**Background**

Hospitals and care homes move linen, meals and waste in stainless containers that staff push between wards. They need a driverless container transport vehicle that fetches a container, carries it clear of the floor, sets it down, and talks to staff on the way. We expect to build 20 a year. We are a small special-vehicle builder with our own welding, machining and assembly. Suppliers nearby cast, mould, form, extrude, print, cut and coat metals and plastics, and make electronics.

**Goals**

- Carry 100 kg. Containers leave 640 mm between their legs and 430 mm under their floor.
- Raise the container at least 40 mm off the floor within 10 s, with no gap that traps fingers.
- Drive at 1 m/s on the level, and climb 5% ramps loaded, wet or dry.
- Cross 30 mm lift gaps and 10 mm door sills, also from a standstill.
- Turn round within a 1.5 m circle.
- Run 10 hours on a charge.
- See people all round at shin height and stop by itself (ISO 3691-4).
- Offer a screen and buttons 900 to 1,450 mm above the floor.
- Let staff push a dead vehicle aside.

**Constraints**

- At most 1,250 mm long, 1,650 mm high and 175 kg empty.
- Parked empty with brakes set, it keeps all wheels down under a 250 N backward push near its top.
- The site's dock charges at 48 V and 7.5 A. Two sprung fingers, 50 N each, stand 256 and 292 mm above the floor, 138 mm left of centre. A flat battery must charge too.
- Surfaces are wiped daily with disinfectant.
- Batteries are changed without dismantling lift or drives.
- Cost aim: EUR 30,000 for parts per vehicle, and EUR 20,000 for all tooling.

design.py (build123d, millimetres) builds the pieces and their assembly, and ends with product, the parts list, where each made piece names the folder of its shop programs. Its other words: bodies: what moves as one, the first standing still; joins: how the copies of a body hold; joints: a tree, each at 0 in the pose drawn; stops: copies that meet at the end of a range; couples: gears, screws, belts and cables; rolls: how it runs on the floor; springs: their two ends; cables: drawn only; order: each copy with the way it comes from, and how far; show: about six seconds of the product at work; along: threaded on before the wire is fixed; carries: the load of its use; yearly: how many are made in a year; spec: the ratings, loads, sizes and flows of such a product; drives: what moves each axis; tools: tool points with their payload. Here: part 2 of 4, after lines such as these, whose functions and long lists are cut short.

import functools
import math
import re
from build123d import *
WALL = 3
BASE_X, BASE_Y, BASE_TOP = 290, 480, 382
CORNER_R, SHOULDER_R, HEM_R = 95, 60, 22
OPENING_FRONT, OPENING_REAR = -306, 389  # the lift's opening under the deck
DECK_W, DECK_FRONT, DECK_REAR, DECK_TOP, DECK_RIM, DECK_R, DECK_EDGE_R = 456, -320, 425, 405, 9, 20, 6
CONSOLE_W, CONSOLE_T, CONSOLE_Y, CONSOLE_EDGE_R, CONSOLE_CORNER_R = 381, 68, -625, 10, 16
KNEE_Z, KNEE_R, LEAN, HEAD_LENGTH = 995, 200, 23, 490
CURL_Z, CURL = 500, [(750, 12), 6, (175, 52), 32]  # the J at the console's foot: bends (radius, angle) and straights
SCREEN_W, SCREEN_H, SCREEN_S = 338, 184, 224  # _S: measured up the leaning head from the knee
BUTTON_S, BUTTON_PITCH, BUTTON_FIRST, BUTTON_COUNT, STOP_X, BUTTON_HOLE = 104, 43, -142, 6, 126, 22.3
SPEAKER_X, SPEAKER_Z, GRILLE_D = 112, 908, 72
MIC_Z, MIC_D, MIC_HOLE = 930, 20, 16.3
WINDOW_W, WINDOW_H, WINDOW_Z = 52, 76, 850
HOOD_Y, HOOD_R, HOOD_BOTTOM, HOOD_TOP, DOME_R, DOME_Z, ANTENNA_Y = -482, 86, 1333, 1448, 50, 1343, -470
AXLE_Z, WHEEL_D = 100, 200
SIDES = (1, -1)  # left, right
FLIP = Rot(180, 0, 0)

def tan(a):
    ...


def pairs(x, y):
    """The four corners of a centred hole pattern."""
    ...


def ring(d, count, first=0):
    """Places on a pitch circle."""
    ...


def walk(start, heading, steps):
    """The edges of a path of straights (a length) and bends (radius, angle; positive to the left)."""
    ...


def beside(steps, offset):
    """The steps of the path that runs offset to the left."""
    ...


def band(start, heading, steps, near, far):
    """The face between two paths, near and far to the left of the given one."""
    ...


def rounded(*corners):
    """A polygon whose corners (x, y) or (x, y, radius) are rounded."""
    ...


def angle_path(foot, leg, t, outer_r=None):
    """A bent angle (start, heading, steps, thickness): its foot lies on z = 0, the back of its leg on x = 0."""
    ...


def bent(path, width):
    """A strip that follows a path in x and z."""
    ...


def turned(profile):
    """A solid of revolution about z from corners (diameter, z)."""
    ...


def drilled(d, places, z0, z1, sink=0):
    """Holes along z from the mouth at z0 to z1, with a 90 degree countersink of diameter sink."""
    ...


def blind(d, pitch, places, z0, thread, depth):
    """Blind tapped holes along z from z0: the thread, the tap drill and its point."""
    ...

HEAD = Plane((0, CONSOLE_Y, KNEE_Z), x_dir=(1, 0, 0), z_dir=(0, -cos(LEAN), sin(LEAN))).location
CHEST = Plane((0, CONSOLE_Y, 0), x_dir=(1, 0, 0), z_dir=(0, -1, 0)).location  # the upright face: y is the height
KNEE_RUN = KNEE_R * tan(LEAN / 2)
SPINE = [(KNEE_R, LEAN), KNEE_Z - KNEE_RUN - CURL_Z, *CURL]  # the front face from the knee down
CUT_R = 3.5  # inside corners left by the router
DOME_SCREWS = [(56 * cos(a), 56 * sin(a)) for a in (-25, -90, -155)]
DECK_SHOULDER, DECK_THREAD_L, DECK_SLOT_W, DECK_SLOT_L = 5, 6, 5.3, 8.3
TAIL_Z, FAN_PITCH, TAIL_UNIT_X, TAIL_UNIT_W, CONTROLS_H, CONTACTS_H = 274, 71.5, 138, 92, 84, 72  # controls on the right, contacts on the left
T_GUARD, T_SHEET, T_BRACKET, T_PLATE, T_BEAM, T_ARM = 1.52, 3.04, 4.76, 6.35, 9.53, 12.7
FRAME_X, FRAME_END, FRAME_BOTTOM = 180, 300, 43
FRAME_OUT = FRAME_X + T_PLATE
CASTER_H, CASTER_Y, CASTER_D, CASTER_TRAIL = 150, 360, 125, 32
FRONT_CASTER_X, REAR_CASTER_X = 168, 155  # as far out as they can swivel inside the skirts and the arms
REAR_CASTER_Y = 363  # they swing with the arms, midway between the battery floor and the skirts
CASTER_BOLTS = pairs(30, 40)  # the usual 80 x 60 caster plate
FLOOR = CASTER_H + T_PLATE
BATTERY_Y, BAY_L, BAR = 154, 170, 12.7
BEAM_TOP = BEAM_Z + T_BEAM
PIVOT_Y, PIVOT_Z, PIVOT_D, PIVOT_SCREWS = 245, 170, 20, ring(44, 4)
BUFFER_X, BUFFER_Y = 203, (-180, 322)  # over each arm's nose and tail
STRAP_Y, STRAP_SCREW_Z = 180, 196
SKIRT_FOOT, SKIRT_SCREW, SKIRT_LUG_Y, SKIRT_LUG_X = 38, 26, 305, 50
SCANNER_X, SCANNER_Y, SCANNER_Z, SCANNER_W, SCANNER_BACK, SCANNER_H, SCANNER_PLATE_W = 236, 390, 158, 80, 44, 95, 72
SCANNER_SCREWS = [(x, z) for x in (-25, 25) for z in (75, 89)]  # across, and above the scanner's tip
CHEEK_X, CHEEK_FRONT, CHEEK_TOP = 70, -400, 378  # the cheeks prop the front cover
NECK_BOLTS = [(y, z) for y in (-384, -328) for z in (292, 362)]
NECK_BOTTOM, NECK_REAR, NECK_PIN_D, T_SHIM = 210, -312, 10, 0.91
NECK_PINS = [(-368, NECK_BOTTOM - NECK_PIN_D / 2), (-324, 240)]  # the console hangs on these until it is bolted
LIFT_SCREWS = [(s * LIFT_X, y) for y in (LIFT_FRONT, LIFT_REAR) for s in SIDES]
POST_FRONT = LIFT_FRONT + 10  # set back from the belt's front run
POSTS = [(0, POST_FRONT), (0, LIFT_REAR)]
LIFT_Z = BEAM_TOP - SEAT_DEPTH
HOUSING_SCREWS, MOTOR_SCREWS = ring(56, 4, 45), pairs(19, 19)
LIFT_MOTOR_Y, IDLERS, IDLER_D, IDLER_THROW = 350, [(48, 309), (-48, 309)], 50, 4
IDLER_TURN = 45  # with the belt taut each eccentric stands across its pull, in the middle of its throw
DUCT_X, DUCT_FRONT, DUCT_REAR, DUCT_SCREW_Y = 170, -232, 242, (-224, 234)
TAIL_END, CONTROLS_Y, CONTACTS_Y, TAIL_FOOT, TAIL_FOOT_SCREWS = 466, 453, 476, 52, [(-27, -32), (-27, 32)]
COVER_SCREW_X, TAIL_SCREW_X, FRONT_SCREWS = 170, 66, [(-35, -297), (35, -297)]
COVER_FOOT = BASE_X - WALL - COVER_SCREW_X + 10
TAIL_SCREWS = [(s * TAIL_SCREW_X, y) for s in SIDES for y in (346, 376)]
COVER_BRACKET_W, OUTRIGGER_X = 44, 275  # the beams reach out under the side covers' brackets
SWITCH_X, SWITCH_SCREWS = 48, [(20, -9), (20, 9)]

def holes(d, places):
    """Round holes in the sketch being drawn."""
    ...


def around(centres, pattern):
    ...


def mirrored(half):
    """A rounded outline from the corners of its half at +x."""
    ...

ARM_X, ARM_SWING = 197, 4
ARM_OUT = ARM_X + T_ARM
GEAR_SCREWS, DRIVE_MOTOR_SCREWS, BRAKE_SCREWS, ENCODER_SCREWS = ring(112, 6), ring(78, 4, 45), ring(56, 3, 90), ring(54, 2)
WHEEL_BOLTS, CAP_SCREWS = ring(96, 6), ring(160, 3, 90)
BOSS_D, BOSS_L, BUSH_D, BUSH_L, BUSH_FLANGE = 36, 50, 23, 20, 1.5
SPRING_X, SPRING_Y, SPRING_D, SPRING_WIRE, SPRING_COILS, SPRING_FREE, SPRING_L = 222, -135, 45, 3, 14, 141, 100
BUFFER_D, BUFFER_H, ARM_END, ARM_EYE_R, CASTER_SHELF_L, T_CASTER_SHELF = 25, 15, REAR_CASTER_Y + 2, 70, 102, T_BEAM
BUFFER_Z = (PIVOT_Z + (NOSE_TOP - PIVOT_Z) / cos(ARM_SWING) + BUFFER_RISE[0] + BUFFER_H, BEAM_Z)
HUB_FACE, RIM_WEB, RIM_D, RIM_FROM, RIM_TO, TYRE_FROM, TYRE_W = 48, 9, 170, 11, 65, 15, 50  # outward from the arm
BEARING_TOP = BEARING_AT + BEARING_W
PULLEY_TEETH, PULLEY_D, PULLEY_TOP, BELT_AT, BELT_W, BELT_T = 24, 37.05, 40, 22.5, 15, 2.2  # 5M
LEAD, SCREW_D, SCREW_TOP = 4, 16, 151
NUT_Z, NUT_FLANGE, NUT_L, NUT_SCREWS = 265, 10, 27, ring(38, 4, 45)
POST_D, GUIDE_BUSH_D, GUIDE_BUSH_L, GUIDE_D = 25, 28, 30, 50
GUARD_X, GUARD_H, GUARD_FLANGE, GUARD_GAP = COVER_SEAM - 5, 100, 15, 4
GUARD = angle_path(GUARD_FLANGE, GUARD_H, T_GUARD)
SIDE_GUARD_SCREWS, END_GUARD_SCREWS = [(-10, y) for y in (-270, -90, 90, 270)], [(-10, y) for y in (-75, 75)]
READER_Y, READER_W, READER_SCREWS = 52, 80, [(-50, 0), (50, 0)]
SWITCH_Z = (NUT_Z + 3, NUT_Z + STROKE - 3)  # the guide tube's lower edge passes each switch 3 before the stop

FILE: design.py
def make_end_guard():
    with BuildPart() as guard:
        add(bent(GUARD, 2 * (GUARD_X - T_GUARD) - 1))
        with Locations(*[(0, s * GUARD_X, 0) for s in SIDES]):  # clear of the side guards' flanges
            Box(3 * GUARD_FLANGE, 2 * GUARD_FLANGE + 2, 16, mode=Mode.SUBTRACT)
        add(drilled(4.5, END_GUARD_SCREWS, 0, T_GUARD), mode=Mode.SUBTRACT)
    return guard.part


SWITCH_BRACKET = angle_path(30, SWITCH_Z[1] - BEAM_TOP + 14, T_SHEET)


def make_switch_bracket():
    with BuildPart() as bracket:
        add(bent(SWITCH_BRACKET, 32))
        add(drilled(5.5, [(-x, y) for x, y in SWITCH_SCREWS], 0, T_SHEET), mode=Mode.SUBTRACT)
        with BuildSketch(Plane.YZ):
            with Locations(*[(0, z - BEAM_TOP) for z in SWITCH_Z]):
                SlotCenterToCenter(4, 12.4, rotation=90)
        extrude(amount=-T_SHEET, mode=Mode.SUBTRACT)
    return bracket.part


# ---------------------------------------------------------------- brackets, battery and electrics
BRACKET_R = 12
SKIRT_BRACKET = angle_path(SKIRT_FOOT, 70, T_BRACKET, BRACKET_R)
COVER_BRACKET = angle_path(COVER_FOOT, 90, T_BRACKET, BRACKET_R)
FRONT_WEB_Y = OPENING_FRONT - 10
FRONT_BRACKET = ((-27, 0), 0, [27 - 2 * T_SHEET, (2 * T_SHEET, 90), BASE_TOP - WALL - BEAM_TOP - 4 * T_SHEET, (T_SHEET, -90), 90], T_SHEET)
BATTERY_W, BATTERY_L, BATTERY_H, TERMINAL_X, TERMINAL_Y = 175, 166, 125, 73, -64
T_PAD = 3  # 5 mm foam, squeezed
STRAP_Z, STRAP_LEG, STRAP_W = FRAME_BOTTOM + BATTERY_H + T_PAD, 36, 36
STRAP_X = FRAME_X - 0.4  # it drops in between the coated walls, and its screws spring the legs out
STRAP = ((-STRAP_X, STRAP_LEG), -90, [STRAP_LEG - 2 * T_SHEET, (2 * T_SHEET, 90), 2 * STRAP_X - 4 * T_SHEET, (2 * T_SHEET, 90),
                                      STRAP_LEG - 2 * T_SHEET], T_SHEET)
DAMPER_X, DAMPER_H = 154, 30
DAMPERS = pairs(DAMPER_X, STRAP_Y)
TRAY_Z = STRAP_Z + T_SHEET + DAMPER_H
TRAY_TOP = TRAY_Z + T_BRACKET
RAIL_Y, RAIL_L, RAIL_SCREWS = (-155, 165), 266, [(-90, 0), (90, 0)]
COMPUTER_AT, COMPUTER_SCREWS = (-80, 5), pairs(40, 93)
DRIVER_AT, DRIVER_SCREWS = (80, -36), pairs(40, 58)
BOARD_AT, BOARD_W, BOARD_L, BOARD_SCREWS, BOARD_LIFT = (80, 70), 100, 76, pairs(45, 33), 13 - T_BRACKET
BOARD_SOCKETS = {"left brake": (-30, -30), "right brake": (-10, -30), "charge relay": (10, -30), "fan": (30, -30),
                 "lower switch": (-25, 30), "upper switch": (-10, 30), "computer": (5, 30), "brake loop": (20, 30), "supply": (35, 30)}
CENTRE_DUCT_W, CENTRE_DUCT_L, SIDE_DUCT_W, DUCT_H, DUCT_WALL = 50, 204, 30, 80, 1.5
CABLE_SLOT, CENTRE_DUCT_SCREWS = (42, 172), [(0, -95), (0, 95)]
T_BOARD, CONTACT_BLOCK_T = 1.6, 8


def make_skirt_bracket():
    with BuildPart() as bracket:
        add(bent(SKIRT_BRACKET, 60))
        add(drilled(7, [(-SKIRT_SCREW, 0)], 0, T_BRACKET), mode=Mode.SUBTRACT)
    return bracket.part


def make_cover_bracket():
    with BuildPart() as bracket:
        add(bent(COVER_BRACKET, COVER_BRACKET_W))
        add(drilled(7, [(10 - COVER_FOOT, 0)], 0, T_BRACKET), mode=Mode.SUBTRACT)
    return bracket.part


RIB_H, RIB_SHOULDER, RIB_BEND_R = BASE_TOP - WALL - BEAM_TOP, SHOULDER_R - WALL, 2 * T_SHEET
RIB_FOOT, RIB_TOP, RIB_CORNER, RIB_GUSSET = 139, 85, 9, 55
RIB_SCREWS = [BASE_Y - WALL - y for x, y in TAIL_SCREWS if x > 0]
RIB_TABS = [(Pos((RIB_CORNER + RIB_FOOT) / 2, 0) * Rot(0, 0, -90), RIB_FOOT - RIB_CORNER),  # foot, top and back: the outer face's place, and the length
            (Pos((RIB_SHOULDER + RIB_TOP) / 2, RIB_H) * Rot(0, 0, 90), RIB_TOP - RIB_SHOULDER),
            (Pos(0, (RIB_CORNER + RIB_H - RIB_SHOULDER) / 2) * Rot(0, 0, 180), RIB_H - RIB_SHOULDER - RIB_CORNER)]


def make_tail_rib():
    """Bonded to the tail cover's back and under its top, it lifts the cover's first mode over 75 Hz, clear of the motors' 50.
    x points forward from the cover's inner face, and y is the height over the beam."""
    r = RIB_BEND_R
    with BuildPart() as rib:
        with BuildSketch():
            add(rounded((RIB_CORNER, r), (RIB_FOOT, r), (RIB_FOOT, RIB_CORNER), (RIB_TOP, RIB_GUSSET, 20), (RIB_TOP, RIB_H - r), (RIB_SHOULDER, RIB_H - r),
                        (r, RIB_H - RIB_SHOULDER), (r, RIB_CORNER)))
            with Locations((45, 56)):  # for the fan's lead
                RectangleRounded(36, 48, 12, mode=Mode.SUBTRACT)
        extrude(amount=T_SHEET)
        for place, length in RIB_TABS:
            with Locations(place):
                add(bent(angle_path(r + 1, COVER_BRACKET_W, T_SHEET), length))
        with BuildSketch(Plane.XZ):
            add(holes(7, [(x, COVER_BRACKET_W / 2) for x in RIB_SCREWS]))
        extrude(amount=-T_SHEET, mode=Mode.SUBTRACT)
    return rib.part


def make_front_bracket():
    """x points forward from the web's front face."""
    with BuildPart() as bracket:
        add(bent(FRONT_BRACKET, 110))
        add(drilled(7, [(FRONT_WEB_Y - y, x) for x, y in FRONT_SCREWS], 0, T_SHEET), mode=Mode.SUBTRACT)
        with BuildSketch(Plane.YZ):  # lightening
            with Locations((0, 56)):
                RectangleRounded(70, 70, 12)
        extrude(amount=-T_SHEET, mode=Mode.SUBTRACT)
    return bracket.part


def make_battery_strap():
    with BuildPart() as strap:
        add(bent(STRAP, STRAP_W))
        add(drilled(5, [(s * DAMPER_X, 0) for s in SIDES], 0, T_SHEET), mode=Mode.SUBTRACT)
        with Locations((0, 0, STRAP_SCREW_Z - STRAP_Z)):
            Cylinder(4.35, 2 * FRAME_X, rotation=(0, 90, 0), mode=Mode.SUBTRACT)
    return strap.part


def make_electronics_plate():
    side, ear = RAIL_L / 2 + 3, DAMPER_X + 12
    with BuildPart() as plate:
        with BuildSketch():
            add(mirrored([(ear, -205, 8), (ear, 14 - STRAP_Y, 8), (side, 14 - STRAP_Y, 8), (side, STRAP_Y - 14, 8), (ear, STRAP_Y - 14, 8), (ear, 215, 8)]))
            RectangleRounded(*CABLE_SLOT, 6, mode=Mode.SUBTRACT)
            add(holes(5.5, DAMPERS), mode=Mode.SUBTRACT)
            add(holes(4, around([(0, y) for y in RAIL_Y], RAIL_SCREWS) + around([COMPUTER_AT], COMPUTER_SCREWS) + around([DRIVER_AT], DRIVER_SCREWS)
                      + CENTRE_DUCT_SCREWS), mode=Mode.SUBTRACT)
            add(holes(4.2, around([BOARD_AT], BOARD_SCREWS)), mode=Mode.SUBTRACT)
        extrude(amount=T_BRACKET)
    return plate.part


def make_interface_board():
    with BuildPart() as board:
        with BuildSketch():
            Rectangle(BOARD_W, BOARD_L)
            add(holes(3.2, BOARD_SCREWS), mode=Mode.SUBTRACT)
        extrude(amount=T_BOARD)
    return board.part


# The tail's brackets: x points astern from the back of the leg, y to the right; places on a leg count from its middle, seen from astern.
TAIL_RISE = TAIL_Z - BEAM_TOP
CONTROL_BRACKET = angle_path(TAIL_FOOT, TAIL_RISE + CONTROLS_H / 2, T_SHEET)
CONTACT_BRACKET = angle_path(TAIL_FOOT, TAIL_RISE + CONTACTS_H / 2, T_BRACKET, BRACKET_R)
TAIL_LEG = Plane.YZ.shift_origin((0, 0, TAIL_RISE))
REAR_STOP_AT, MAIN_SWITCH_AT, RELEASE_AT, KEY_NOTCH = (18, 0), (-26, 22), (-26, -22), 3.2
CONTACT_SCREWS, BLOCK_SCREWS = pairs(20, 18), [(-39, 0), (39, 0)]
BLOCK_SLEEVE_D, BLOCK_HOLE, T_BLOCK_WASHER = 6, 6.3, 0.8  # steel sleeves bear the screws' preload, under which the acetal would creep


def make_control_bracket():
    """Holds the stop button, the main switch and the brake release in a recess, flush with the tail."""
    with BuildPart() as bracket:
        add(bent(CONTROL_BRACKET, TAIL_UNIT_W))
        add(drilled(7, TAIL_FOOT_SCREWS, 0, T_SHEET), mode=Mode.SUBTRACT)
        with BuildSketch(TAIL_LEG):
            add(holes(BUTTON_HOLE, [REAR_STOP_AT, MAIN_SWITCH_AT, RELEASE_AT]))
            with Locations(*around([MAIN_SWITCH_AT, RELEASE_AT], [(BUTTON_HOLE / 2, 0)])):  # keyed to IEC 60947-5-1
                Rectangle(3.6, KEY_NOTCH)
        extrude(amount=-T_SHEET, mode=Mode.SUBTRACT)
    return bracket.part


def make_contact_bracket():
    """Takes the push of the dock's sprung fingers into the frame."""
    with BuildPart() as bracket:
        add(bent(CONTACT_BRACKET, TAIL_UNIT_W))
        add(drilled(7, TAIL_FOOT_SCREWS, 0, T_BRACKET), mode=Mode.SUBTRACT)
        with BuildSketch(TAIL_LEG):
            RectangleRounded(60, 54, 6)  # clear of the live studs
            add(holes(4, BLOCK_SCREWS))
        extrude(amount=-T_BRACKET, mode=Mode.SUBTRACT)
    return bracket.part


def make_contact_block():
    with BuildPart() as block:
        with BuildSketch():
            RectangleRounded(TAIL_UNIT_W, CONTACTS_H, 6)
            add(holes(4.5, CONTACT_SCREWS) + holes(BLOCK_HOLE, BLOCK_SCREWS), mode=Mode.SUBTRACT)
        extrude(amount=CONTACT_BLOCK_T)
    return block.part


T_CONTACT, CONTACT_STUDS = 4.76, [(x, 0) for x, y in CONTACT_SCREWS if y > 0]  # pressed in, so that the current passes from metal to metal


def make_charging_contact():
    with BuildPart() as contact:
        with BuildSketch():
            RectangleRounded(62, 24, 4)
            add(holes(4, CONTACT_STUDS), mode=Mode.SUBTRACT)
        extrude(amount=T_CONTACT)
    return contact.part


# ---------------------------------------------------------------- inside the console; depths count from its face
TUBE_W, TUBE_H, TUBE_WALL, TUBE_DEPTH, UPRIGHT_X = 25.4, 31.75, 3.18, 33, 168
BACK_DEPTH, TUBE_MID = TUBE_DEPTH + TUBE_H, TUBE_DEPTH + TUBE_H / 2
UPRIGHT_FOOT, UPRIGHT_TOP = 505, 474
UPRIGHT = [KNEE_Z - KNEE_RUN - UPRIGHT_FOOT, (KNEE_R - TUBE_MID, -LEAN), UPRIGHT_TOP - KNEE_RUN]
CROSS_Z, CROSS_S, CROSS_L = (525, 700), 455, 2 * UPRIGHT_X - TUBE_W
SHELL_Z, SHELL_S = (570, 760), (76, 400)
SHELL_SCREWS = [face * Pos(s * UPRIGHT_X, y) for face, ys in ((CHEST, SHELL_Z), (HEAD, SHELL_S)) for y in ys for s in SIDES]
BOSS_LENGTH = TUBE_DEPTH - WALL
SHELL_BOSS = [(0, 0), (19, 0), (20, 0.5), (20, BOSS_LENGTH - 0.5), (19, BOSS_LENGTH), (0, BOSS_LENGTH)]
PLATE_DEPTH, SCREEN_DEPTH = TUBE_DEPTH - T_SHEET, 44
NECK_X = CHEEK_X + T_BEAM + T_SHIM
STUB_L = CROSS_L / 2 - NECK_X - T_BEAM  # the lowest cross tube is in three lengths, so that the necks run through uncut
SPEAKER_SCREWS, CAMERA_SCREWS, AMPLIFIER_SCREWS, VESA = [(-20, 0), (20, 0)], [(-37, 0), (37, 0)], [(-42, 0), (42, 0)], pairs(50, 50)
AMPLIFIER_AT = (-98, 828)
CHEST_NUTS = around([(0, WINDOW_Z)], CAMERA_SCREWS) + around([AMPLIFIER_AT], AMPLIFIER_SCREWS)
BACK = ((HEAD_LENGTH - 1, -BACK_DEPTH), 180, [HEAD_LENGTH - 1 - KNEE_RUN, *beside(SPINE, BACK_DEPTH)[:-1], CURL[-1] - 6], WALL)
BACK_PLACE = HEAD * Rot(0, 0, 90)
BACK_SLEEVE_D, BACK_HOLE, BACK_FLANGE_D, T_BACK_FLANGE = 7, 10, 15, 1.2  # the screws tighten on sleeves; the back can grow under their flanges


def tube_section():
    with BuildSketch(mode=Mode.PRIVATE) as section:
        Rectangle(TUBE_W, TUBE_H)
        Rectangle(TUBE_W - 2 * TUBE_WALL, TUBE_H - 2 * TUBE_WALL, mode=Mode.SUBTRACT)
    return section.face()


UPRIGHT_HOLES = [Pos(0, -CONSOLE_Y - TUBE_MID, -UPRIGHT_FOOT) * place * Pos(-UPRIGHT_X, 0, -TUBE_MID) for place in SHELL_SCREWS[::2]]


def make_upright():
    with BuildPart() as upright:
        path = Plane.YZ * Wire(walk((0, 0), 90, UPRIGHT))
        sweep(tube_section(), path)
        with Locations(*UPRIGHT_HOLES):
            Cylinder(2.75, TUBE_H + 2, mode=Mode.SUBTRACT)
    return upright.part


def make_cross_tube():
    with BuildPart() as tube:
        extrude(tube_section(), CROSS_L / 2, both=True)
    return tube.part


def make_stub_tube():
    with BuildPart() as tube:
        extrude(tube_section(), STUB_L / 2, both=True)
    return tube.part


def make_middle_tube():
    with BuildPart() as tube:
        extrude(tube_section(), NECK_X, both=True)
    return tube.part


def make_neck():
    """Follows the J from the cross tubes to the frame's cheek; x runs along the robot and y is the height.
    Its lower edge slides in over one pin, and a flared slot stops on the other."""
    top, (pin_y, pin_z), r = CROSS_Z[1] - TUBE_W / 2, NECK_PINS[1], NECK_PIN_D / 2
    steps, depths, throat = [top - CURL_Z, *CURL[:-1]], (5, BACK_DEPTH - 0.5), CHEEK_FRONT - 25
    face, back = (walk((CONSOLE_Y + depth, top), -90, beside(steps, depth))[-1] @ 1 for depth in depths)
    fall = tan(90 - CURL[0][1] - CURL[2][1])
    with BuildPart() as neck:
        with BuildSketch():
            add(band((CONSOLE_Y, top), -90, steps, *depths))
            slot = [(NECK_REAR, pin_z - r - 3), (NECK_REAR - 6, pin_z - r), (pin_y - r, pin_z - r, r), (pin_y - r, pin_z + r + 0.4, r),
                    (NECK_REAR - 6, pin_z + r + 0.4), (NECK_REAR, pin_z + r + 3)]
            add(rounded((face.X, face.Y), (face.X + (face.Y - NECK_BOTTOM) / fall, NECK_BOTTOM, 60), (NECK_REAR, NECK_BOTTOM, 6), *slot,
                        (NECK_REAR, CHEEK_TOP, 6), (CHEEK_FRONT, CHEEK_TOP, 10), (throat, back.Y - (throat - back.X) * fall, 20), (back.X, back.Y)))
            add(holes(11, NECK_BOLTS), mode=Mode.SUBTRACT)
        extrude(amount=T_BEAM)
    return neck.part


def make_screen_plate():
    with BuildPart() as plate:
        with BuildSketch():
            RectangleRounded(CROSS_L, 130, 3)
            add(holes(4.5, VESA), mode=Mode.SUBTRACT)  # VESA 100
            with Locations((-105, 0), (105, 0)):  # air
                RectangleRounded(60, 80, 10, mode=Mode.SUBTRACT)
        extrude(amount=T_SHEET)
    return plate.part


def make_chest_plate():
    """y is the height above the floor."""
    with BuildPart() as plate:
        with BuildSketch():
            with Locations((0, 868)):
                RectangleRounded(2 * UPRIGHT_X + 12, 164, 5)
            with Locations((0, WINDOW_Z)):
                RectangleRounded(WINDOW_W + 6, WINDOW_H + 6, 3, mode=Mode.SUBTRACT)
            add(holes(22, [(0, MIC_Z)]), mode=Mode.SUBTRACT)
            add(holes(12, [(s * SPEAKER_X, SPEAKER_Z) for s in SIDES]), mode=Mode.SUBTRACT)
            add(holes(4.5, around([(s * SPEAKER_X, SPEAKER_Z) for s in SIDES], SPEAKER_SCREWS)), mode=Mode.SUBTRACT)
            add(holes(5.4, CHEST_NUTS), mode=Mode.SUBTRACT)
        extrude(amount=T_SHEET)
    return plate.part


def make_shell_boss():
    with BuildPart() as boss:
        add(turned(SHELL_BOSS))
        add(blind(5, 0.8, [(0, 0)], BOSS_LENGTH, -14, -17), mode=Mode.SUBTRACT)
    return boss.part


def make_console_back():
    width = CONSOLE_W - 1
    with BuildPart() as back:
        add(bent(BACK, width))
        fillet(back.edges().filter_by(Axis.Z).group_by(Axis.X)[-1], CONSOLE_CORNER_R + 1)
        with Locations(*[BACK_PLACE.inverse() * place * Pos(0, 0, -BACK_DEPTH) for place in SHELL_SCREWS]):
            Cylinder(BACK_HOLE / 2, 4 * WALL, mode=Mode.SUBTRACT)
        with BuildSketch(Plane.XY.offset(-BACK_DEPTH)):  # vents for the panel computer
            with GridLocations(12, 90, 4, 3) as grid:
                vents = grid.locations
            with Locations(*[Pos(SCREEN_S + 110) * at for at in vents]):
                SlotOverall(70, 4, rotation=90)
        extrude(amount=-WALL, mode=Mode.SUBTRACT)
    return back.part


# ---------------------------------------------------------------- standard parts
PITCH = {3: 0.5, 4: 0.7, 5: 0.8, 6: 1, 8: 1.25, 10: 1.5, 12: 1, 16: 1, 22: 1}
CAP_HEAD = {3: (5.5, 2.5), 4: (7, 3), 5: (8.5, 4), 6: (10, 5), 8: (13, 6), 10: (16, 8)}  # head, key
BUTTON_HEAD = {3: (5.7, 1.65, 2), 4: (7.6, 2.2, 2.5), 5: (9.5, 2.75, 3), 6: (10.5, 3.3, 4), 8: (14, 4.4, 5)}  # head, height, key
NUT = {4: (7, 3.2), 10: (16, 5), 12: (18, 6)}  # across flats, height
LOCKING_NUT = {4: (7, 3.2, 5), 8: (13, 6.8, 9.2)}  # across flats, hexagon, height


@functools.cache
def make_screw(name):
    """ISO 4762, 7380, 10642 or 4017 by its name."""
    kind, size = name.split(" M")
    d, length = map(int, size.split("x"))
    shank = [(0, -length), (d - 0.24 * d, -length), (d, 0.12 * d - length)]
    with BuildPart() as screw:
        if kind == "ISO4017":
            add(turned([*shank, (d, 0), (0, 0)]))
            add(hexagon(1.6 * d, 0, 0.64 * d))
            return screw.part
        if kind == "ISO4762":
            (head, key), top = CAP_HEAD[d], d
            add(turned([*shank, (d, 0), (head, 0), (head, 0.9 * d), (0.9 * head, d), (0, d)]))
        elif kind == "ISO7380":
            head, top, key = BUTTON_HEAD[d]
            add(turned([*shank, (d, 0), (head, 0), (head, 0.15 * top), (0.72 * head, 0.8 * top), (key + 1.2, top), (0, top)]))
        else:
            top, key = 0, BUTTON_HEAD[d][2]
            add(turned([*shank, (d, -0.62 * d), (2.24 * d, 0), (0, 0)]))
        add(hexagon(key, top - 0.4 * d, top), mode=Mode.SUBTRACT)
    return screw.part


def make_deck_screw():
    """Its shoulder seats on the table, so the cover slides under its head, which stays below the top of the mat."""
    head, top, tip = 9, 1.3, -WALL - DECK_THREAD_L
    return bought(turned([(0, tip), (3, tip), (4, tip + 0.5), (4, -WALL), (DECK_SHOULDER, -WALL), (DECK_SHOULDER, 0), (head, 0), (head, top - 0.3),
                          (head - 0.6, top), (0, top)]), less=[hexagon(2.5, top - 2, top)])


def hexagon(flats, z0, z1):
    with BuildPart(mode=Mode.PRIVATE) as prism:
        with BuildSketch(Plane.XY.offset(z0)):
            RegularPolygon(flats / 2, 6, major_radius=False)
        extrude(amount=z1 - z0)
    return prism.part


def block(w, l, z0, z1, r=0, at=(0, 0)):
    with BuildPart(mode=Mode.PRIVATE) as prism:
        with BuildSketch(Plane.XY.offset(z0)):
            with Locations(at):
                RectangleRounded(w, l, r) if r else Rectangle(w, l)
        extrude(amount=z1 - z0)
    return prism.part


def sleeve(bore, d, z0, z1):
    return turned([(bore, z0), (d, z0), (d, z1), (bore, z1)])


def bought(*solids, less=()):
    """A bought part from its outer forms, less its holes."""
    with BuildPart() as part:
        add(list(solids))
        if less:
            add(list(less), mode=Mode.SUBTRACT)
    return part.part


def threads(d, places, z0, z1, male=False):
    return [{"male": male, "d": d, "pitch": PITCH[d], "from": [*at, z0], "to": [*at, z1]} for at in places]


CENTRE = [(0, 0)]


def make_nut(d, flats=None, height=None):
    flats, height = (flats, height) if flats else NUT[d]
    return bought(hexagon(flats, 0, height), less=drilled(d, CENTRE, 0, height))


def make_locking_nut(d):
    flats, metal, height = LOCKING_NUT[d]
    return bought(hexagon(flats, 0, metal), sleeve(0, flats - 1, metal, height), less=drilled(d, CENTRE, 0, height))


def make_bearing_nut():
    return bought(sleeve(12, 21, 0, 7.6), less=[Rot(0, 0, a) * block(3, 3, 0, 7.6, at=(10.5, 0)) for a in range(0, 360, 90)])


def make_neck_pin():
    return bought(turned([(0, 0), (NECK_PIN_D - 2, 0), (NECK_PIN_D, 1), (NECK_PIN_D, 19), (NECK_PIN_D - 2, 20), (0, 20)]))


def make_circlip(bore, d):
    return bought(sleeve(bore, d, 0, 1.2), less=[block(4, d, 0, 2, at=(0, d / 2))])


# ---------------------------------------------------------------- bought running gear; z points outward from the arm
RATIO, BAND_D = 28, 176
MOTOR_FACE, MOTOR_BACK, BRAKE_BACK, ENCODER_BACK = -T_ARM, -105, -137, -157
GLAND, YOKE_AT, YOKE_REACH, YOKE_SWING = 22, -118, 58, 9


def flat_shaft(d, z0, z1, play=0):
    """A shaft with a driving flat."""
    return bought(sleeve(0, d + play, z0, z1), less=[block(d, d, z0, z1, at=(0, d - 1 + play / 2))])


def make_gearbox_housing():
    return bought(turned([(27, -T_ARM + 3), (50.05, -T_ARM + 3), (50.05, -T_ARM), (89, -T_ARM), (90, 0.5 - T_ARM), (90, 0), (132, 0), (132, 10), (70, 10),
                          (70, 40), (27, 40)]),
                  less=[*drilled(8, GEAR_SCREWS, 0, 10), *drilled(5, DRIVE_MOTOR_SCREWS, -T_ARM, 0)])


def make_gearbox_hub():
    return bought(turned([(70.1, 10.5), (120, 10.5), (120, HUB_FACE), (40, HUB_FACE), (40, HUB_FACE + 7), (38, HUB_FACE + 8), (0, HUB_FACE + 8), (0, 40.2),
                          (70.1, 40.2)]),
                  less=drilled(8, WHEEL_BOLTS, HUB_FACE, HUB_FACE - 16))


def make_gearbox_pinion():
    return bought(sleeve(0, 26.9, -4, 40), less=[flat_shaft(14, -4, 22, 0.02)])


def make_drive_stator():
    return bought(turned([(14.1, MOTOR_FACE + 2.5), (50, MOTOR_FACE + 2.5), (50, MOTOR_FACE), (90, MOTOR_FACE), (90, MOTOR_FACE - 10), (66, MOTOR_FACE - 10),
                          (66, MOTOR_BACK),
                          (10.1, MOTOR_BACK), (10.1, -92.1), (36, -92.1), (36, -29.9), (14.1, -29.9)]), block(24, 16, -96, -72, 3, at=(0, 38)),
                  Pos(0, 39, -84) * Rot(0, 90, 0) * sleeve(0, 12, -GLAND, GLAND),  # a cable gland on each side of its terminal box
                  less=[*drilled(5.5, DRIVE_MOTOR_SCREWS, MOTOR_FACE, MOTOR_FACE - 10), *drilled(4, BRAKE_SCREWS, MOTOR_BACK, MOTOR_BACK + 11)])


def make_drive_rotor():
    return bought(turned([(0, -4), (14, -4), (14, -30), (35, -30), (35, -92), (10, -92), (10, MOTOR_BACK - 1), (0, MOTOR_BACK - 1)]),
                  flat_shaft(14, -4, 20), flat_shaft(10, ENCODER_BACK + 5, MOTOR_BACK - 1))


def make_brake_body():
    """With the pins of its hand-release yoke, and a post that the Bowden cable's sheath stands on."""
    return bought(turned([(14, MOTOR_BACK), (66, MOTOR_BACK), (66, BRAKE_BACK), (14, BRAKE_BACK), (14, MOTOR_BACK - 10.2), (47, MOTOR_BACK - 10.2),
                          (47, MOTOR_BACK - 3.8), (14, MOTOR_BACK - 3.8)]),
                  *[Pos(0, 0, YOKE_AT) * Rot(0, 90 * s, 0) * sleeve(0, 4, 32, 38) for s in SIDES], block(12, 31, BRAKE_BACK, BRAKE_BACK + 3, at=(0, 47.5)),
                  less=[*drilled(4.5, BRAKE_SCREWS, BRAKE_BACK, MOTOR_BACK), *drilled(3, ENCODER_SCREWS, BRAKE_BACK, BRAKE_BACK + 8),
                        *drilled(2.5, [(0, YOKE_REACH)], BRAKE_BACK, BRAKE_BACK + 3)])


def make_brake_yoke():
    """Pulled toward the post with 15 N, it lifts the armature off the disc."""
    low, high = YOKE_AT - 4, YOKE_AT + 4
    return bought(sleeve(69, 75, low, high), block(10, YOKE_REACH - 32, YOKE_AT - 1.5, YOKE_AT + 1.5, at=(0, (YOKE_REACH + 40) / 2)),
                  less=[block(80, 40, low, high, at=(0, -24)), Pos(0, 0, YOKE_AT) * Rot(0, 90, 0) * sleeve(0, 4.1, -40, 40)])


def make_brake_disc():
    return bought(sleeve(0, 46, MOTOR_BACK - 10, MOTOR_BACK - 4), less=[flat_shaft(10, MOTOR_BACK - 10, MOTOR_BACK - 4, 0.02)])


def make_encoder_body():
    return bought(turned([(12, BRAKE_BACK), (44, BRAKE_BACK), (44, ENCODER_BACK), (0, ENCODER_BACK), (0, ENCODER_BACK + 3), (12, ENCODER_BACK + 3),
                          (12, ENCODER_BACK + 6.8), (36, ENCODER_BACK + 6.8),
                          (36, ENCODER_BACK + 12.2), (12, ENCODER_BACK + 12.2)]),
                  *[block(13, 10, BRAKE_BACK - 2, BRAKE_BACK, 2, at=(0.95 * x, 0)) for x, y in ENCODER_SCREWS],
                  less=drilled(3.4, ENCODER_SCREWS, BRAKE_BACK - 2, BRAKE_BACK))


def make_encoder_disc():
    return bought(sleeve(0, 34, ENCODER_BACK + 7, ENCODER_BACK + 12), less=[flat_shaft(10, ENCODER_BACK + 7, ENCODER_BACK + 12, 0.02)])


def make_tyre():
    return bought(turned([(BAND_D, TYRE_FROM), (WHEEL_D, TYRE_FROM, 6), (WHEEL_D, TYRE_FROM + TYRE_W, 6), (BAND_D, TYRE_FROM + TYRE_W)]))


def make_tyre_band():
    """The steel band that the tread is cast on."""
    return bought(sleeve(RIM_D - 0.1, BAND_D, TYRE_FROM, TYRE_FROM + TYRE_W))


def make_arm_bush():
    return bought(turned([(PIVOT_D + 0.03, -BUSH_FLANGE), (30, -BUSH_FLANGE), (30, 0), (BUSH_D + 0.07, 0), (BUSH_D + 0.07, BUSH_L), (PIVOT_D + 0.03, BUSH_L)]))


def make_buffer():
    return bought(turned([(0, -8), (6, -8), (6, 0), (BUFFER_D, 0), (BUFFER_D, BUFFER_H), (0, BUFFER_H)]))

def make_caster_top():
    return bought(block(80, 100, CASTER_H - 4, CASTER_H, 10),
                  turned([(0, CASTER_H - 4), (68, CASTER_H - 4), (68, CASTER_H - 12), (20, CASTER_H - 12), (20, CASTER_H - 17), (30, CASTER_H - 17),
                          (30, CASTER_H - 20), (0, CASTER_H - 20)]),
                  less=drilled(9, CASTER_BOLTS, CASTER_H, CASTER_H - 4))


def make_caster_fork():
    """The wheels trail toward +y."""
    with BuildPart() as fork:
        add(sleeve(0, 68, CASTER_H - 23, CASTER_H - 12.1))
        with BuildSketch(Plane.YZ):
            add(rounded((-28, CASTER_H - 23), (CASTER_TRAIL - 12, CASTER_D / 2 - 16, 10), (CASTER_TRAIL + 20, CASTER_D / 2 - 16, 10), (30, CASTER_H - 23)))
            add(holes(15.1, [(CASTER_TRAIL, CASTER_D / 2)]), mode=Mode.SUBTRACT)
        extrude(amount=9, both=True)
        add(turned([(0, CASTER_H - 12), (20.1, CASTER_H - 12), (20.1, CASTER_H - 16.9), (30.2, CASTER_H - 16.9), (30.2, CASTER_H - 20.2),
                    (0, CASTER_H - 20.2)]), mode=Mode.SUBTRACT)
    return fork.part


def make_caster_wheels():
    half = [(15, 9.2), (30, 9.2), (34, 11), (CASTER_D, 11, 5), (CASTER_D, 36, 5), (100, 36), (96, 30), (36, 30), (32, 36), (0, 36)]
    return bought(turned([*half[::-1], *[(d, -z, *r) for d, z, *r in half]]))


# ---------------------------------------------------------------- bought lift parts; z counts from the beams
KEY_W, KEY_L, KEY_AT = 4, 16, 20
GEARMOTOR_L, LIFT_MOTOR_SHAFT = 156, PULLEY_TOP - 0.5


def key_form(out):
    """DIN 6885 A, standing out from the axis along x."""
    with BuildPart(mode=Mode.PRIVATE) as key:
        with BuildSketch(Plane.YZ.offset(3.5)):
            with Locations((0, KEY_AT + KEY_L / 2)):
                SlotOverall(KEY_L, KEY_W, rotation=90)
        extrude(amount=out - 3.5)
    return key.part


def make_lead_screw():
    return bought(turned([(0, -15), (11, -15), (12, -14.5), (12, PULLEY_TOP), (SCREW_D, PULLEY_TOP), (SCREW_D, SCREW_TOP - 2), (SCREW_D - 4, SCREW_TOP),
                          (0, SCREW_TOP)]), less=[key_form(8)])


def make_lead_nut():
    return bought(turned([(SCREW_D, 0), (46, 0), (46, NUT_FLANGE), (22, NUT_FLANGE), (22, NUT_L - 0.5), (21, NUT_L), (SCREW_D, NUT_L)]),
                  less=drilled(4, NUT_SCREWS, 0, NUT_FLANGE))


def make_pulley():
    low, high = BELT_AT - 1, BELT_AT + BELT_W + 1
    return bought(turned([(12, BEARING_TOP), (17, BEARING_TOP), (17, low - 1.5), (43, low - 1.5), (43, low), (PULLEY_D, low), (PULLEY_D, high), (43, high),
                          (43, PULLEY_TOP), (12, PULLEY_TOP)]),
                  less=[*drilled(3.2, ring(PULLEY_D - 1.2, PULLEY_TEETH), low, high), block(7.8, KEY_W, BEARING_TOP, PULLEY_TOP, at=(3.9, 0))])


def belt_run():
    """The wheels in the belt's order, anticlockwise: centre, and the radius of its toothed side (negative where its back runs on an idler)."""
    r, idler = PULLEY_D / 2, -(IDLER_D / 2 + BELT_T)
    return [(LIFT_SCREWS[0], r), (LIFT_SCREWS[2], r), (IDLERS[0], idler), ((0, LIFT_MOTOR_Y), r), (IDLERS[1], idler), (LIFT_SCREWS[3], r), (LIFT_SCREWS[1], r)]


def belt_face(out):
    wheels = [(Vector(*at), r + out) for at, r in belt_run()]
    runs = []
    for (a, ra), (b, rb) in zip(wheels, wheels[1:] + wheels[:1]):
        way = (b - a).normalized().rotate(Axis.Z, math.degrees(math.asin((ra - rb) / (b - a).length)))
        right = Vector(way.Y, -way.X)
        runs.append(Edge.make_line(a + right * ra, b + right * rb))
    return Face(Wire([e for a, b in zip(runs, runs[1:] + runs[:1]) for e in (a, Edge.make_tangent_arc(a @ 1, a % 1, b @ 0))]))


def make_belt():
    """Drawn without its teeth, which stand 2.1 mm further in"""
    with BuildPart() as belt:
        with BuildSketch(Plane.XY.offset(BELT_AT)):
            add(belt_face(BELT_T))
            add(belt_face(0), mode=Mode.SUBTRACT)
        extrude(amount=BELT_W)
    return belt.part


IDLER_TOP = BELT_AT + BELT_W + 8.5


def make_idler_stud():
    """An eccentric: a spanner on its hexagon turns it until the belt is taut, and its screw locks it from above."""
    low, high = BELT_AT - 3, BELT_AT + BELT_W + 3
    return bought(turned([(0, 0), (28, 0), (28, low), (20, low), (20, high), (0, high)]), hexagon(24, high, IDLER_TOP),
                  less=drilled(8.4, [(0, IDLER_THROW)], 0, IDLER_TOP))


def make_idler_roller():
    return bought(sleeve(20.05, IDLER_D, BELT_AT - 2.9, BELT_AT + BELT_W + 2.9))


def make_gearmotor():
    """Gearhead, motor, brake and encoder, from the top down."""
    face = -T_BEAM
    return bought(turned([(15.1, face + 3), (24, face + 3), (24, face), (66, face), (66, face - 52), (50, face - 52), (50, face - 122), (46, face - 122),
                          (46, face - GEARMOTOR_L), (0, face - GEARMOTOR_L),
                          (0, face - 26.1), (22.2, face - 26.1), (22.2, face - 19.9), (15.1, face - 19.9)]),
                  block(18, 10, face - 110, face - 92, 2, at=(0, -27)), less=drilled(6, MOTOR_SCREWS, face, face - 13))


def make_gearmotor_shaft():
    face = -T_BEAM
    return bought(turned([(0, face - 26), (22, face - 26), (22, face - 20), (15, face - 20), (15, BEARING_TOP), (12, BEARING_TOP), (12, LIFT_MOTOR_SHAFT),
                          (0, LIFT_MOTOR_SHAFT)]),
                  less=[key_form(8), *drilled(4, CENTRE, LIFT_MOTOR_SHAFT, LIFT_MOTOR_SHAFT - 11)])


def make_proximity_switch():
    """M12 x 1; it senses toward +z."""
    return bought(turned([(0, 0), (12, 0), (12, -38), (8, -38), (8, -45), (0, -45)]))


def make_tag_reader():
    return bought(block(READER_W, READER_W, -22, T_PLATE - 0.5, 4), block(READER_W + 34, 30, -4, 0, 4), less=drilled(4.5, READER_SCREWS, -4, 0))


# ---------------------------------------------------------------- bought electrics
TERMINALS = [(s * TERMINAL_X, TERMINAL_Y) for s in SIDES]
POLE_TOP, LUG_D, LUG_L = BATTERY_H + 4, 6.6, 16
RAIL_H, RAIL_W = 7.5, 35  # EN 60715
PLUG_H, PLUG_Y, PLUG_X, COMPUTER_H, DRIVER_H = 6, 35, 45, 58, 40  # rows of keyed plugs, on the rail units and on the cases
# name: rail, width, length, height, copies; from right to left
ON_RAIL = {"Fuse holder": (0, 27, 96, 76, 1), "Charge fuse": (0, 11, 84, 70, 1), "Charge diode": (0, 22, 90, 80, 1), "Charge relay": (0, 22, 80, 70, 1),
           "Contactor": (0, 45, 80, 95, 2), "Precharge resistor": (0, 12, 80, 70, 1), "Converter 24 V": (0, 40, 100, 113, 1),
           "Lift controller": (0, 35, 100, 110, 1), "Safety controller": (1, 112, 96, 115, 1), "Ethernet switch": (1, 30, 92, 90, 1),
           "Wireless client": (1, 35, 96, 105, 1), "Converter 12 V": (1, 32, 90, 100, 1), "Battery guard": (1, 22, 84, 80, 1), "Branch fuses": (1, 22, 84, 70, 1)}


def along_rail(name, copy=0):
    """The middle of a unit on its rail, 0.5 from the one before."""
    rail, width = ON_RAIL[name][:2]
    before = list(ON_RAIL.values())[:list(ON_RAIL).index(name)]
    return 1.5 - RAIL_L / 2 + sum((w + 0.5) * count for r, w, _, _, count in before if r == rail) + copy * (width + 0.5) + width / 2


def make_battery():
    return bought(block(BATTERY_W, BATTERY_L, 0, BATTERY_H, 5), *[Pos(*at) * sleeve(0, 14, BATTERY_H, POLE_TOP) for at in TERMINALS],
                  less=drilled(5, TERMINALS, POLE_TOP, POLE_TOP - 11))


def make_cable_lug(screw):
    """Its barrel points along x."""
    return bought(sleeve(0, 11, 0, 1), block(8, 5, 0, 1, at=(6, 0)), Pos(0, 0, LUG_D / 2) * Rot(0, 90, 0) * sleeve(0, LUG_D, 7, LUG_L),
                  less=drilled(screw + 0.3, CENTRE, 0, 1))


FUSE_HOLES, SOCKET_X, SOCKET_L, CONSOLE_SOCKET_L = [(s * ((BATTERY_W + 1) / 2 - TERMINAL_X), 0) for s in SIDES], 95, 66, 60


def make_pack_fuse():
    """Bolted straight across the inner poles of two blocks, so that every lead that leaves them is fused."""
    return bought(block(42, 12, 0, 1, 2), block(16, 12, -3, 5, 1), less=drilled(5.3, FUSE_HOLES, 0, 1))


def make_connector(width, length, height):
    """A keyed plug in its socket, along y, on a self-adhesive foot."""
    return bought(block(width, length / 2, 0, height, 2, at=(0, -length / 4)), block(width - 3, length / 2, 1.5, height - 1.5, at=(0, length / 4)))


def make_duct(width, length, screws, slot=None):
    """A slotted duct along y; the tips of its fingers turn in over the leads."""
    count = int(length // 50)
    return bought(block(width, length, 0, DUCT_H),
                  less=[block(width - 2 * DUCT_WALL, length, DUCT_WALL, DUCT_H - DUCT_WALL), block(width - 7, length, DUCT_WALL, DUCT_H),
                        *[block(width, 6, 20, DUCT_H, at=(0, 25 * k)) for k in range(1 - count, count)], *drilled(4.5, screws, 0, DUCT_WALL),
                        *([block(*slot, 0, DUCT_WALL, 4)] if slot else [])])


def make_side_duct():
    middle = (DUCT_FRONT + DUCT_REAR) / 2
    return make_duct(SIDE_DUCT_W, DUCT_REAR - DUCT_FRONT, [(0, y - middle) for y in DUCT_SCREW_Y])


def make_centre_duct():
    """Its floor is cut out a little less than the plate, and keeps the leads off the metal."""
    return make_duct(CENTRE_DUCT_W, CENTRE_DUCT_L, CENTRE_DUCT_SCREWS, [size - 4 for size in CABLE_SLOT])


def make_cable_saddle():
    """The cables run through it along y."""
    return bought(block(30, 19, 0, 2.5, 2), block(28, 6, 2.5, 24), less=[block(24, 6, 2.5, 22)])


SAFETY_EDGE_W, SAFETY_EDGE_H = 14, 8
EDGE_W, EDGE_L, EDGE_R = DECK_W + 1, DECK_REAR - DECK_FRONT + 1, DECK_R + 0.5


def make_safety_edge():
    """Stuck under the table's margin, it covers the deck's rim from below and ends flush with it: nothing hard meets a finger first.
    It switches after 1.5 mm and gives 4; with the deck down it stays 5.6 mm clear of the covers."""
    return bought(block(EDGE_W, EDGE_L, -SAFETY_EDGE_H, 0, EDGE_R),
                  less=[block(EDGE_W - 2 * SAFETY_EDGE_W, EDGE_L - 2 * SAFETY_EDGE_W, -SAFETY_EDGE_H, 0, EDGE_R - SAFETY_EDGE_W)])


def make_damper():
    return bought(sleeve(0, 20, 0, DAMPER_H), less=[*drilled(5, CENTRE, 0, 11), *drilled(5, CENTRE, DAMPER_H, DAMPER_H - 11)])


def make_rail():
    return bought(block(RAIL_L, 27, 0, RAIL_H), block(RAIL_L, RAIL_W, RAIL_H - 1, RAIL_H),
                  less=[block(RAIL_L, 25, 1, RAIL_H), *drilled(4.5, RAIL_SCREWS, 0, 1)])


def make_rail_device(name):
    """A housing with a row of plugs on each step, and the hooks that catch under the rail's lips."""
    width, length, height = ON_RAIL[name][1:4]
    return bought(block(width, length, 2.5, 0.7 * height), block(width, 0.55 * length, 0.7 * height, height),
                  *[block(width - 1, 8, 0.7 * height, 0.7 * height + PLUG_H, at=(0, s * PLUG_Y)) for s in SIDES],
                  less=[block(width, RAIL_W + 0.1, RAIL_H - 1.05, RAIL_H), block(width, RAIL_W - 1.2, 0, RAIL_H)])


def make_flanged_box(width, length, height, screws):
    """A finned case with two rows of plugs, and a mounting flange at each end."""
    reach = max(y for x, y in screws) + 6
    return bought(block(width, length, 0, height, 3), block(width, 2 * reach, 0, 2, 3),
                  *[block(10, length - 4, height, height + PLUG_H, at=(s * PLUG_X, 0)) for s in SIDES],
                  less=[*drilled(4.5, screws, 0, 2), *[block(4, length, height - 6, height, at=(10 * k, 0)) for k in range(-3, 4)]])


SCANNER_PLUGS = [(-20, -25), (20, -25)]  # M12: supply with safety outputs and field selection, and Ethernet


def make_scanner():
    """Hung upside down: its tip is at z = 0, it scans at z = 28, and its back is toward -y."""
    with BuildPart() as scanner:
        add(turned([(0, 0), (56, 0), (68, 42), (0, 42)]))
        with BuildSketch(Plane.XY.offset(42)):
            Circle(SCANNER_W / 2)
            Rectangle(SCANNER_W, SCANNER_BACK, align=(Align.CENTER, Align.MAX))
        extrude(amount=SCANNER_H - 42)
        add(drilled(14, SCANNER_PLUGS, SCANNER_H, SCANNER_H + 12))
        add([Plane.XZ * h for h in drilled(5, SCANNER_SCREWS, SCANNER_BACK, SCANNER_BACK - 12)], mode=Mode.SUBTRACT)
    return scanner.part


def make_push_button():
    return bought(turned([(0, 3.5), (17, 3.5), (18, 2), (20, 2), (20.5, 3.5), (27, 3.5), (30, 0), (22, 0), (22, -18), (18, -18), (18, -28), (0, -28)]))


def make_stop_button():
    return bought(turned([(0, 26), (38, 24, 5), (40, 14), (24, 12), (24, 1.5), (28, 1.5), (28, 0), (22, 0), (22, -16), (21, -16), (21, -40), (0, -40)]))


def panel_key():
    return block(3, KEY_NOTCH - 0.2, -2.5, 0, at=(11.3, 0))


def make_main_switch():
    return bought(turned([(0, 8), (27, 8), (30, 0), (22, 0), (22, -16), (0, -16)]), block(6, 26, 8, 22, 2), panel_key())


RELEASE_L, RELEASE_TURN, RELEASE_DRUM, RELEASE_WIRES = 44, 90, 13, (-37, -29)
RELEASE_NIPPLE = ring(RELEASE_DRUM, 1, 90 - RELEASE_TURN / 2)[0]


def make_release_body():
    """A quarter turn of its handle winds both Bowden cables 9 mm onto a drum, latches, and opens a contact."""
    return bought(turned([(8.1, 4), (27, 4), (30, 0), (22, 0), (22, -16), (21, -16), (21, -RELEASE_L), (0, -RELEASE_L), (0, -41.1), (16.1, -41.1),
                          (16.1, -17.9), (8.1, -17.9)]), panel_key(),
                  less=[Pos(0, RELEASE_NIPPLE[1], z) * Rot(0, 90, 0) * sleeve(0, 2.5, 0, 12) for z in RELEASE_WIRES])


def make_release_handle():
    return bought(turned([(0, 10), (22, 10), (22, 4.1), (8, 4.1), (8, -18), (16, -18), (16, -24), (RELEASE_DRUM, -24), (RELEASE_DRUM, -41), (0, -41)]),
                  block(30, 7, 10, 25, 3))


ISOLATOR_L = 50


def make_isolator():
    """The main switch's contact block; the handle's neck screws into it and clamps the panel."""
    return bought(sleeve(0, 44, -ISOLATOR_L, 0), less=drilled(22, CENTRE, 0, -15))


def make_microphone():
    return bought(turned([(0, 1), (MIC_D - 2, 1), (MIC_D, 0), (16, 0), (16, -18), (0, -18)]))


def make_antenna():
    return bought(turned([(0, 42), (32, 42, 8), (40, 0), (16, 0), (16, -14), (0, -14)]))


def make_dome_camera():
    with BuildPart() as camera:
        with BuildSketch(Plane.XZ):
            add(Face(Wire([*walk((0, -DOME_R), 0, [(DOME_R, 90), 38]), *Wire.make_polygon([(DOME_R, 38), (0, 38), (0, -DOME_R)], close=False).edges()])))
        revolve(axis=Axis.Z)
        ears = HOOD_BOTTOM + WALL - DOME_Z
        with BuildSketch(Plane.XY.offset(ears)):
            for x, y in DOME_SCREWS:
                SlotCenterPoint((0.9 * x, 0.9 * y), (0.97 * x, 0.97 * y), 9)
        extrude(amount=7)
        add(drilled(3, DOME_SCREWS, ears, ears + 7), mode=Mode.SUBTRACT)
    return camera.part


DISPLAY_W, DISPLAY_H, COMPUTER_BOX_W, COMPUTER_BOX_H = 350, 202, 280, 170


def make_panel_computer():
    """Its glass stands up into the window; the computer behind the display lies between the uprights, with plugs on its upper and lower edge."""
    return bought(block(DISPLAY_W, DISPLAY_H, -PLATE_DEPTH, -WALL - 0.6, 3), block(SCREEN_W - 2.4, SCREEN_H - 2.4, -WALL - 0.6, -1.5, CUT_R),
                  block(COMPUTER_BOX_W, COMPUTER_BOX_H, -SCREEN_DEPTH, -PLATE_DEPTH, 3), less=drilled(4, VESA, -SCREEN_DEPTH, 9 - SCREEN_DEPTH))


def make_loudspeaker():
    return bought(turned([(0, -PLATE_DEPTH), (GRILLE_D + 4, -PLATE_DEPTH), (GRILLE_D + 4, -5), (GRILLE_D - 6, -5), (24, -15), (0, -12)]),
                  less=drilled(4, SPEAKER_SCREWS, -PLATE_DEPTH, 9 - PLATE_DEPTH))


def make_depth_camera():
    return bought(block(WINDOW_W + 4, WINDOW_H + 4, -56, -10, 3), sleeve(0, 26, -10, -6.5), block(86, 24, -TUBE_DEPTH - 3, -TUBE_DEPTH, 3),
                  less=drilled(4.5, CAMERA_SCREWS, -TUBE_DEPTH - 3, -TUBE_DEPTH))


def make_amplifier():
    return bought(block(70, 50, 0, 24, 2), block(96, 30, 0, 2, 3), less=drilled(4.5, AMPLIFIER_SCREWS, 0, 2))


def make_fan():
    """80 mm, with six blades."""
    blades = [Rot(0, 0, a) * block(24, 2, 6, 20, at=(27, 0)) for a in range(0, 360, 60)]
    frame = bought(block(80, 80, 0, 25, 4), less=[sleeve(34, 76, 0, 25), *drilled(4.5, pairs(FAN_PITCH / 2, FAN_PITCH / 2), 0, 25)])
    return bought(frame, *blades)


# ---------------------------------------------------------------- where the copies stand
def outward(side, x, y, z):
    """A place on the left (1) or right (-1) side whose z points out of the robot."""
    return Plane((side * x, y, z), x_dir=(0, side, 0), z_dir=(side, 0, 0)).location


def upright(x, thickness):
    """A plate that stands along the robot from x outward, on both sides."""
    return [Plane.YZ.offset(x).location, Plane.YZ.offset(-x - thickness).location]


def on(places, pattern=CENTRE, z=0, turn=Rot()):
    return [place * Pos(*at, z) * turn for place in places for at in pattern]


def turned_to(side):
    return Rot(0, 0, 90 - 90 * side)


ORIGIN = [Pos()]
ENDS = [Rot(0, 0, 180), Rot()]  # front, rear
DRIVES = [outward(s, ARM_OUT, 0, AXLE_Z) for s in SIDES]
PIVOTS = [outward(s, FRAME_OUT, PIVOT_Y, PIVOT_Z) for s in SIDES]
BOSSES = on(PIVOTS, z=ARM_X - FRAME_OUT)
SPRINGS = [Pos(s * SPRING_X, SPRING_Y) * turned_to(s) for s in SIDES]
BUFFERS = [Pos(s * BUFFER_X, y, z) * turned_to(s) * FLIP for s in SIDES for y, z in zip(BUFFER_Y, BUFFER_Z)]
CASTER_AT = [(s * x, y) for x, y in ((FRONT_CASTER_X, -CASTER_Y), (REAR_CASTER_X, REAR_CASTER_Y)) for s in SIDES]
CASTERS = on(ORIGIN, CASTER_AT)
STUD_HEADS = on(CASTERS[:2], CASTER_BOLTS, FLOOR, FLIP) + on(CASTERS[2:], CASTER_BOLTS, CASTER_H + T_CASTER_SHELF, FLIP)
SCANNERS = [end * Pos(-SCANNER_X, SCANNER_Y, SCANNER_Z) * Rot(0, 0, 45) for end in ENDS]
SCANNER_PLATES = [at * Plane.XZ.offset(SCANNER_BACK).location for at in SCANNERS]
BAYS = on(ENDS, [(0, BATTERY_Y)], FRAME_BOTTOM)
BATTERY_FLOORS = on(BAYS, turn=FLIP)
BATTERIES = [bay * Pos(s * (BATTERY_W + 1) / 2, 0) for bay in BAYS for s in SIDES]
POLES = on(BATTERIES, TERMINALS, POLE_TOP)  # minus, plus of each
PACK_FUSES = on(BAYS, [(0, TERMINAL_Y)], POLE_TOP)
LUGS = [bay * Pos(s * ((BATTERY_W + 1) / 2 + TERMINAL_X), TERMINAL_Y, POLE_TOP) * turned_to(-s) for bay in BAYS for s in SIDES]
BATTERY_SOCKETS = [bay * Pos(s * SOCKET_X, TERMINAL_Y, BATTERY_H) * Rot(0, 0, 90 * s) for bay in BAYS for s in SIDES]
STRAPS = [Pos(0, s * STRAP_Y, STRAP_Z) for s in (-1, 1)]
STRAP_ENDS = [outward(s, FRAME_X, y, STRAP_SCREW_Z) for y in (-STRAP_Y, STRAP_Y) for s in SIDES]
DAMPER_FEET = [Pos(s * DAMPER_X, y, STRAP_Z) for y in (-STRAP_Y, STRAP_Y) for s in SIDES]
LIFTS, GUIDES = on(ORIGIN, LIFT_SCREWS, LIFT_Z), on(ORIGIN, POSTS, LIFT_Z)
LIFT_MOTOR = on(ORIGIN, [(0, LIFT_MOTOR_Y)], BEAM_TOP)
IDLER_AT = [Pos(*at, BEAM_TOP) * Rot(0, 0, s * IDLER_TURN) for s, at in zip(SIDES, IDLERS)]
NUTS = on(ORIGIN, LIFT_SCREWS, NUT_Z)
SWITCH_GAP = 2
END_SWITCHES = [outward(-1, -GUIDE_D / 2 - SWITCH_GAP, POST_FRONT, z) for z in SWITCH_Z]
SWITCH_SEAT = GUIDE_D / 2 + SWITCH_GAP - SWITCH_X
RAILS = [Pos(0, y, TRAY_TOP) for y in RAIL_Y]
RAIL_AT = {name: [RAILS[rail] * Pos(along_rail(name, k), 0) for k in range(count)] for name, (rail, *_, count) in ON_RAIL.items()}
COMPUTER, DRIVER, BOARD = ([Pos(*at, TRAY_TOP)] for at in (COMPUTER_AT, DRIVER_AT, BOARD_AT))
QUARTERS = [(1, 1), (-1, 1), (-1, -1), (1, -1)]
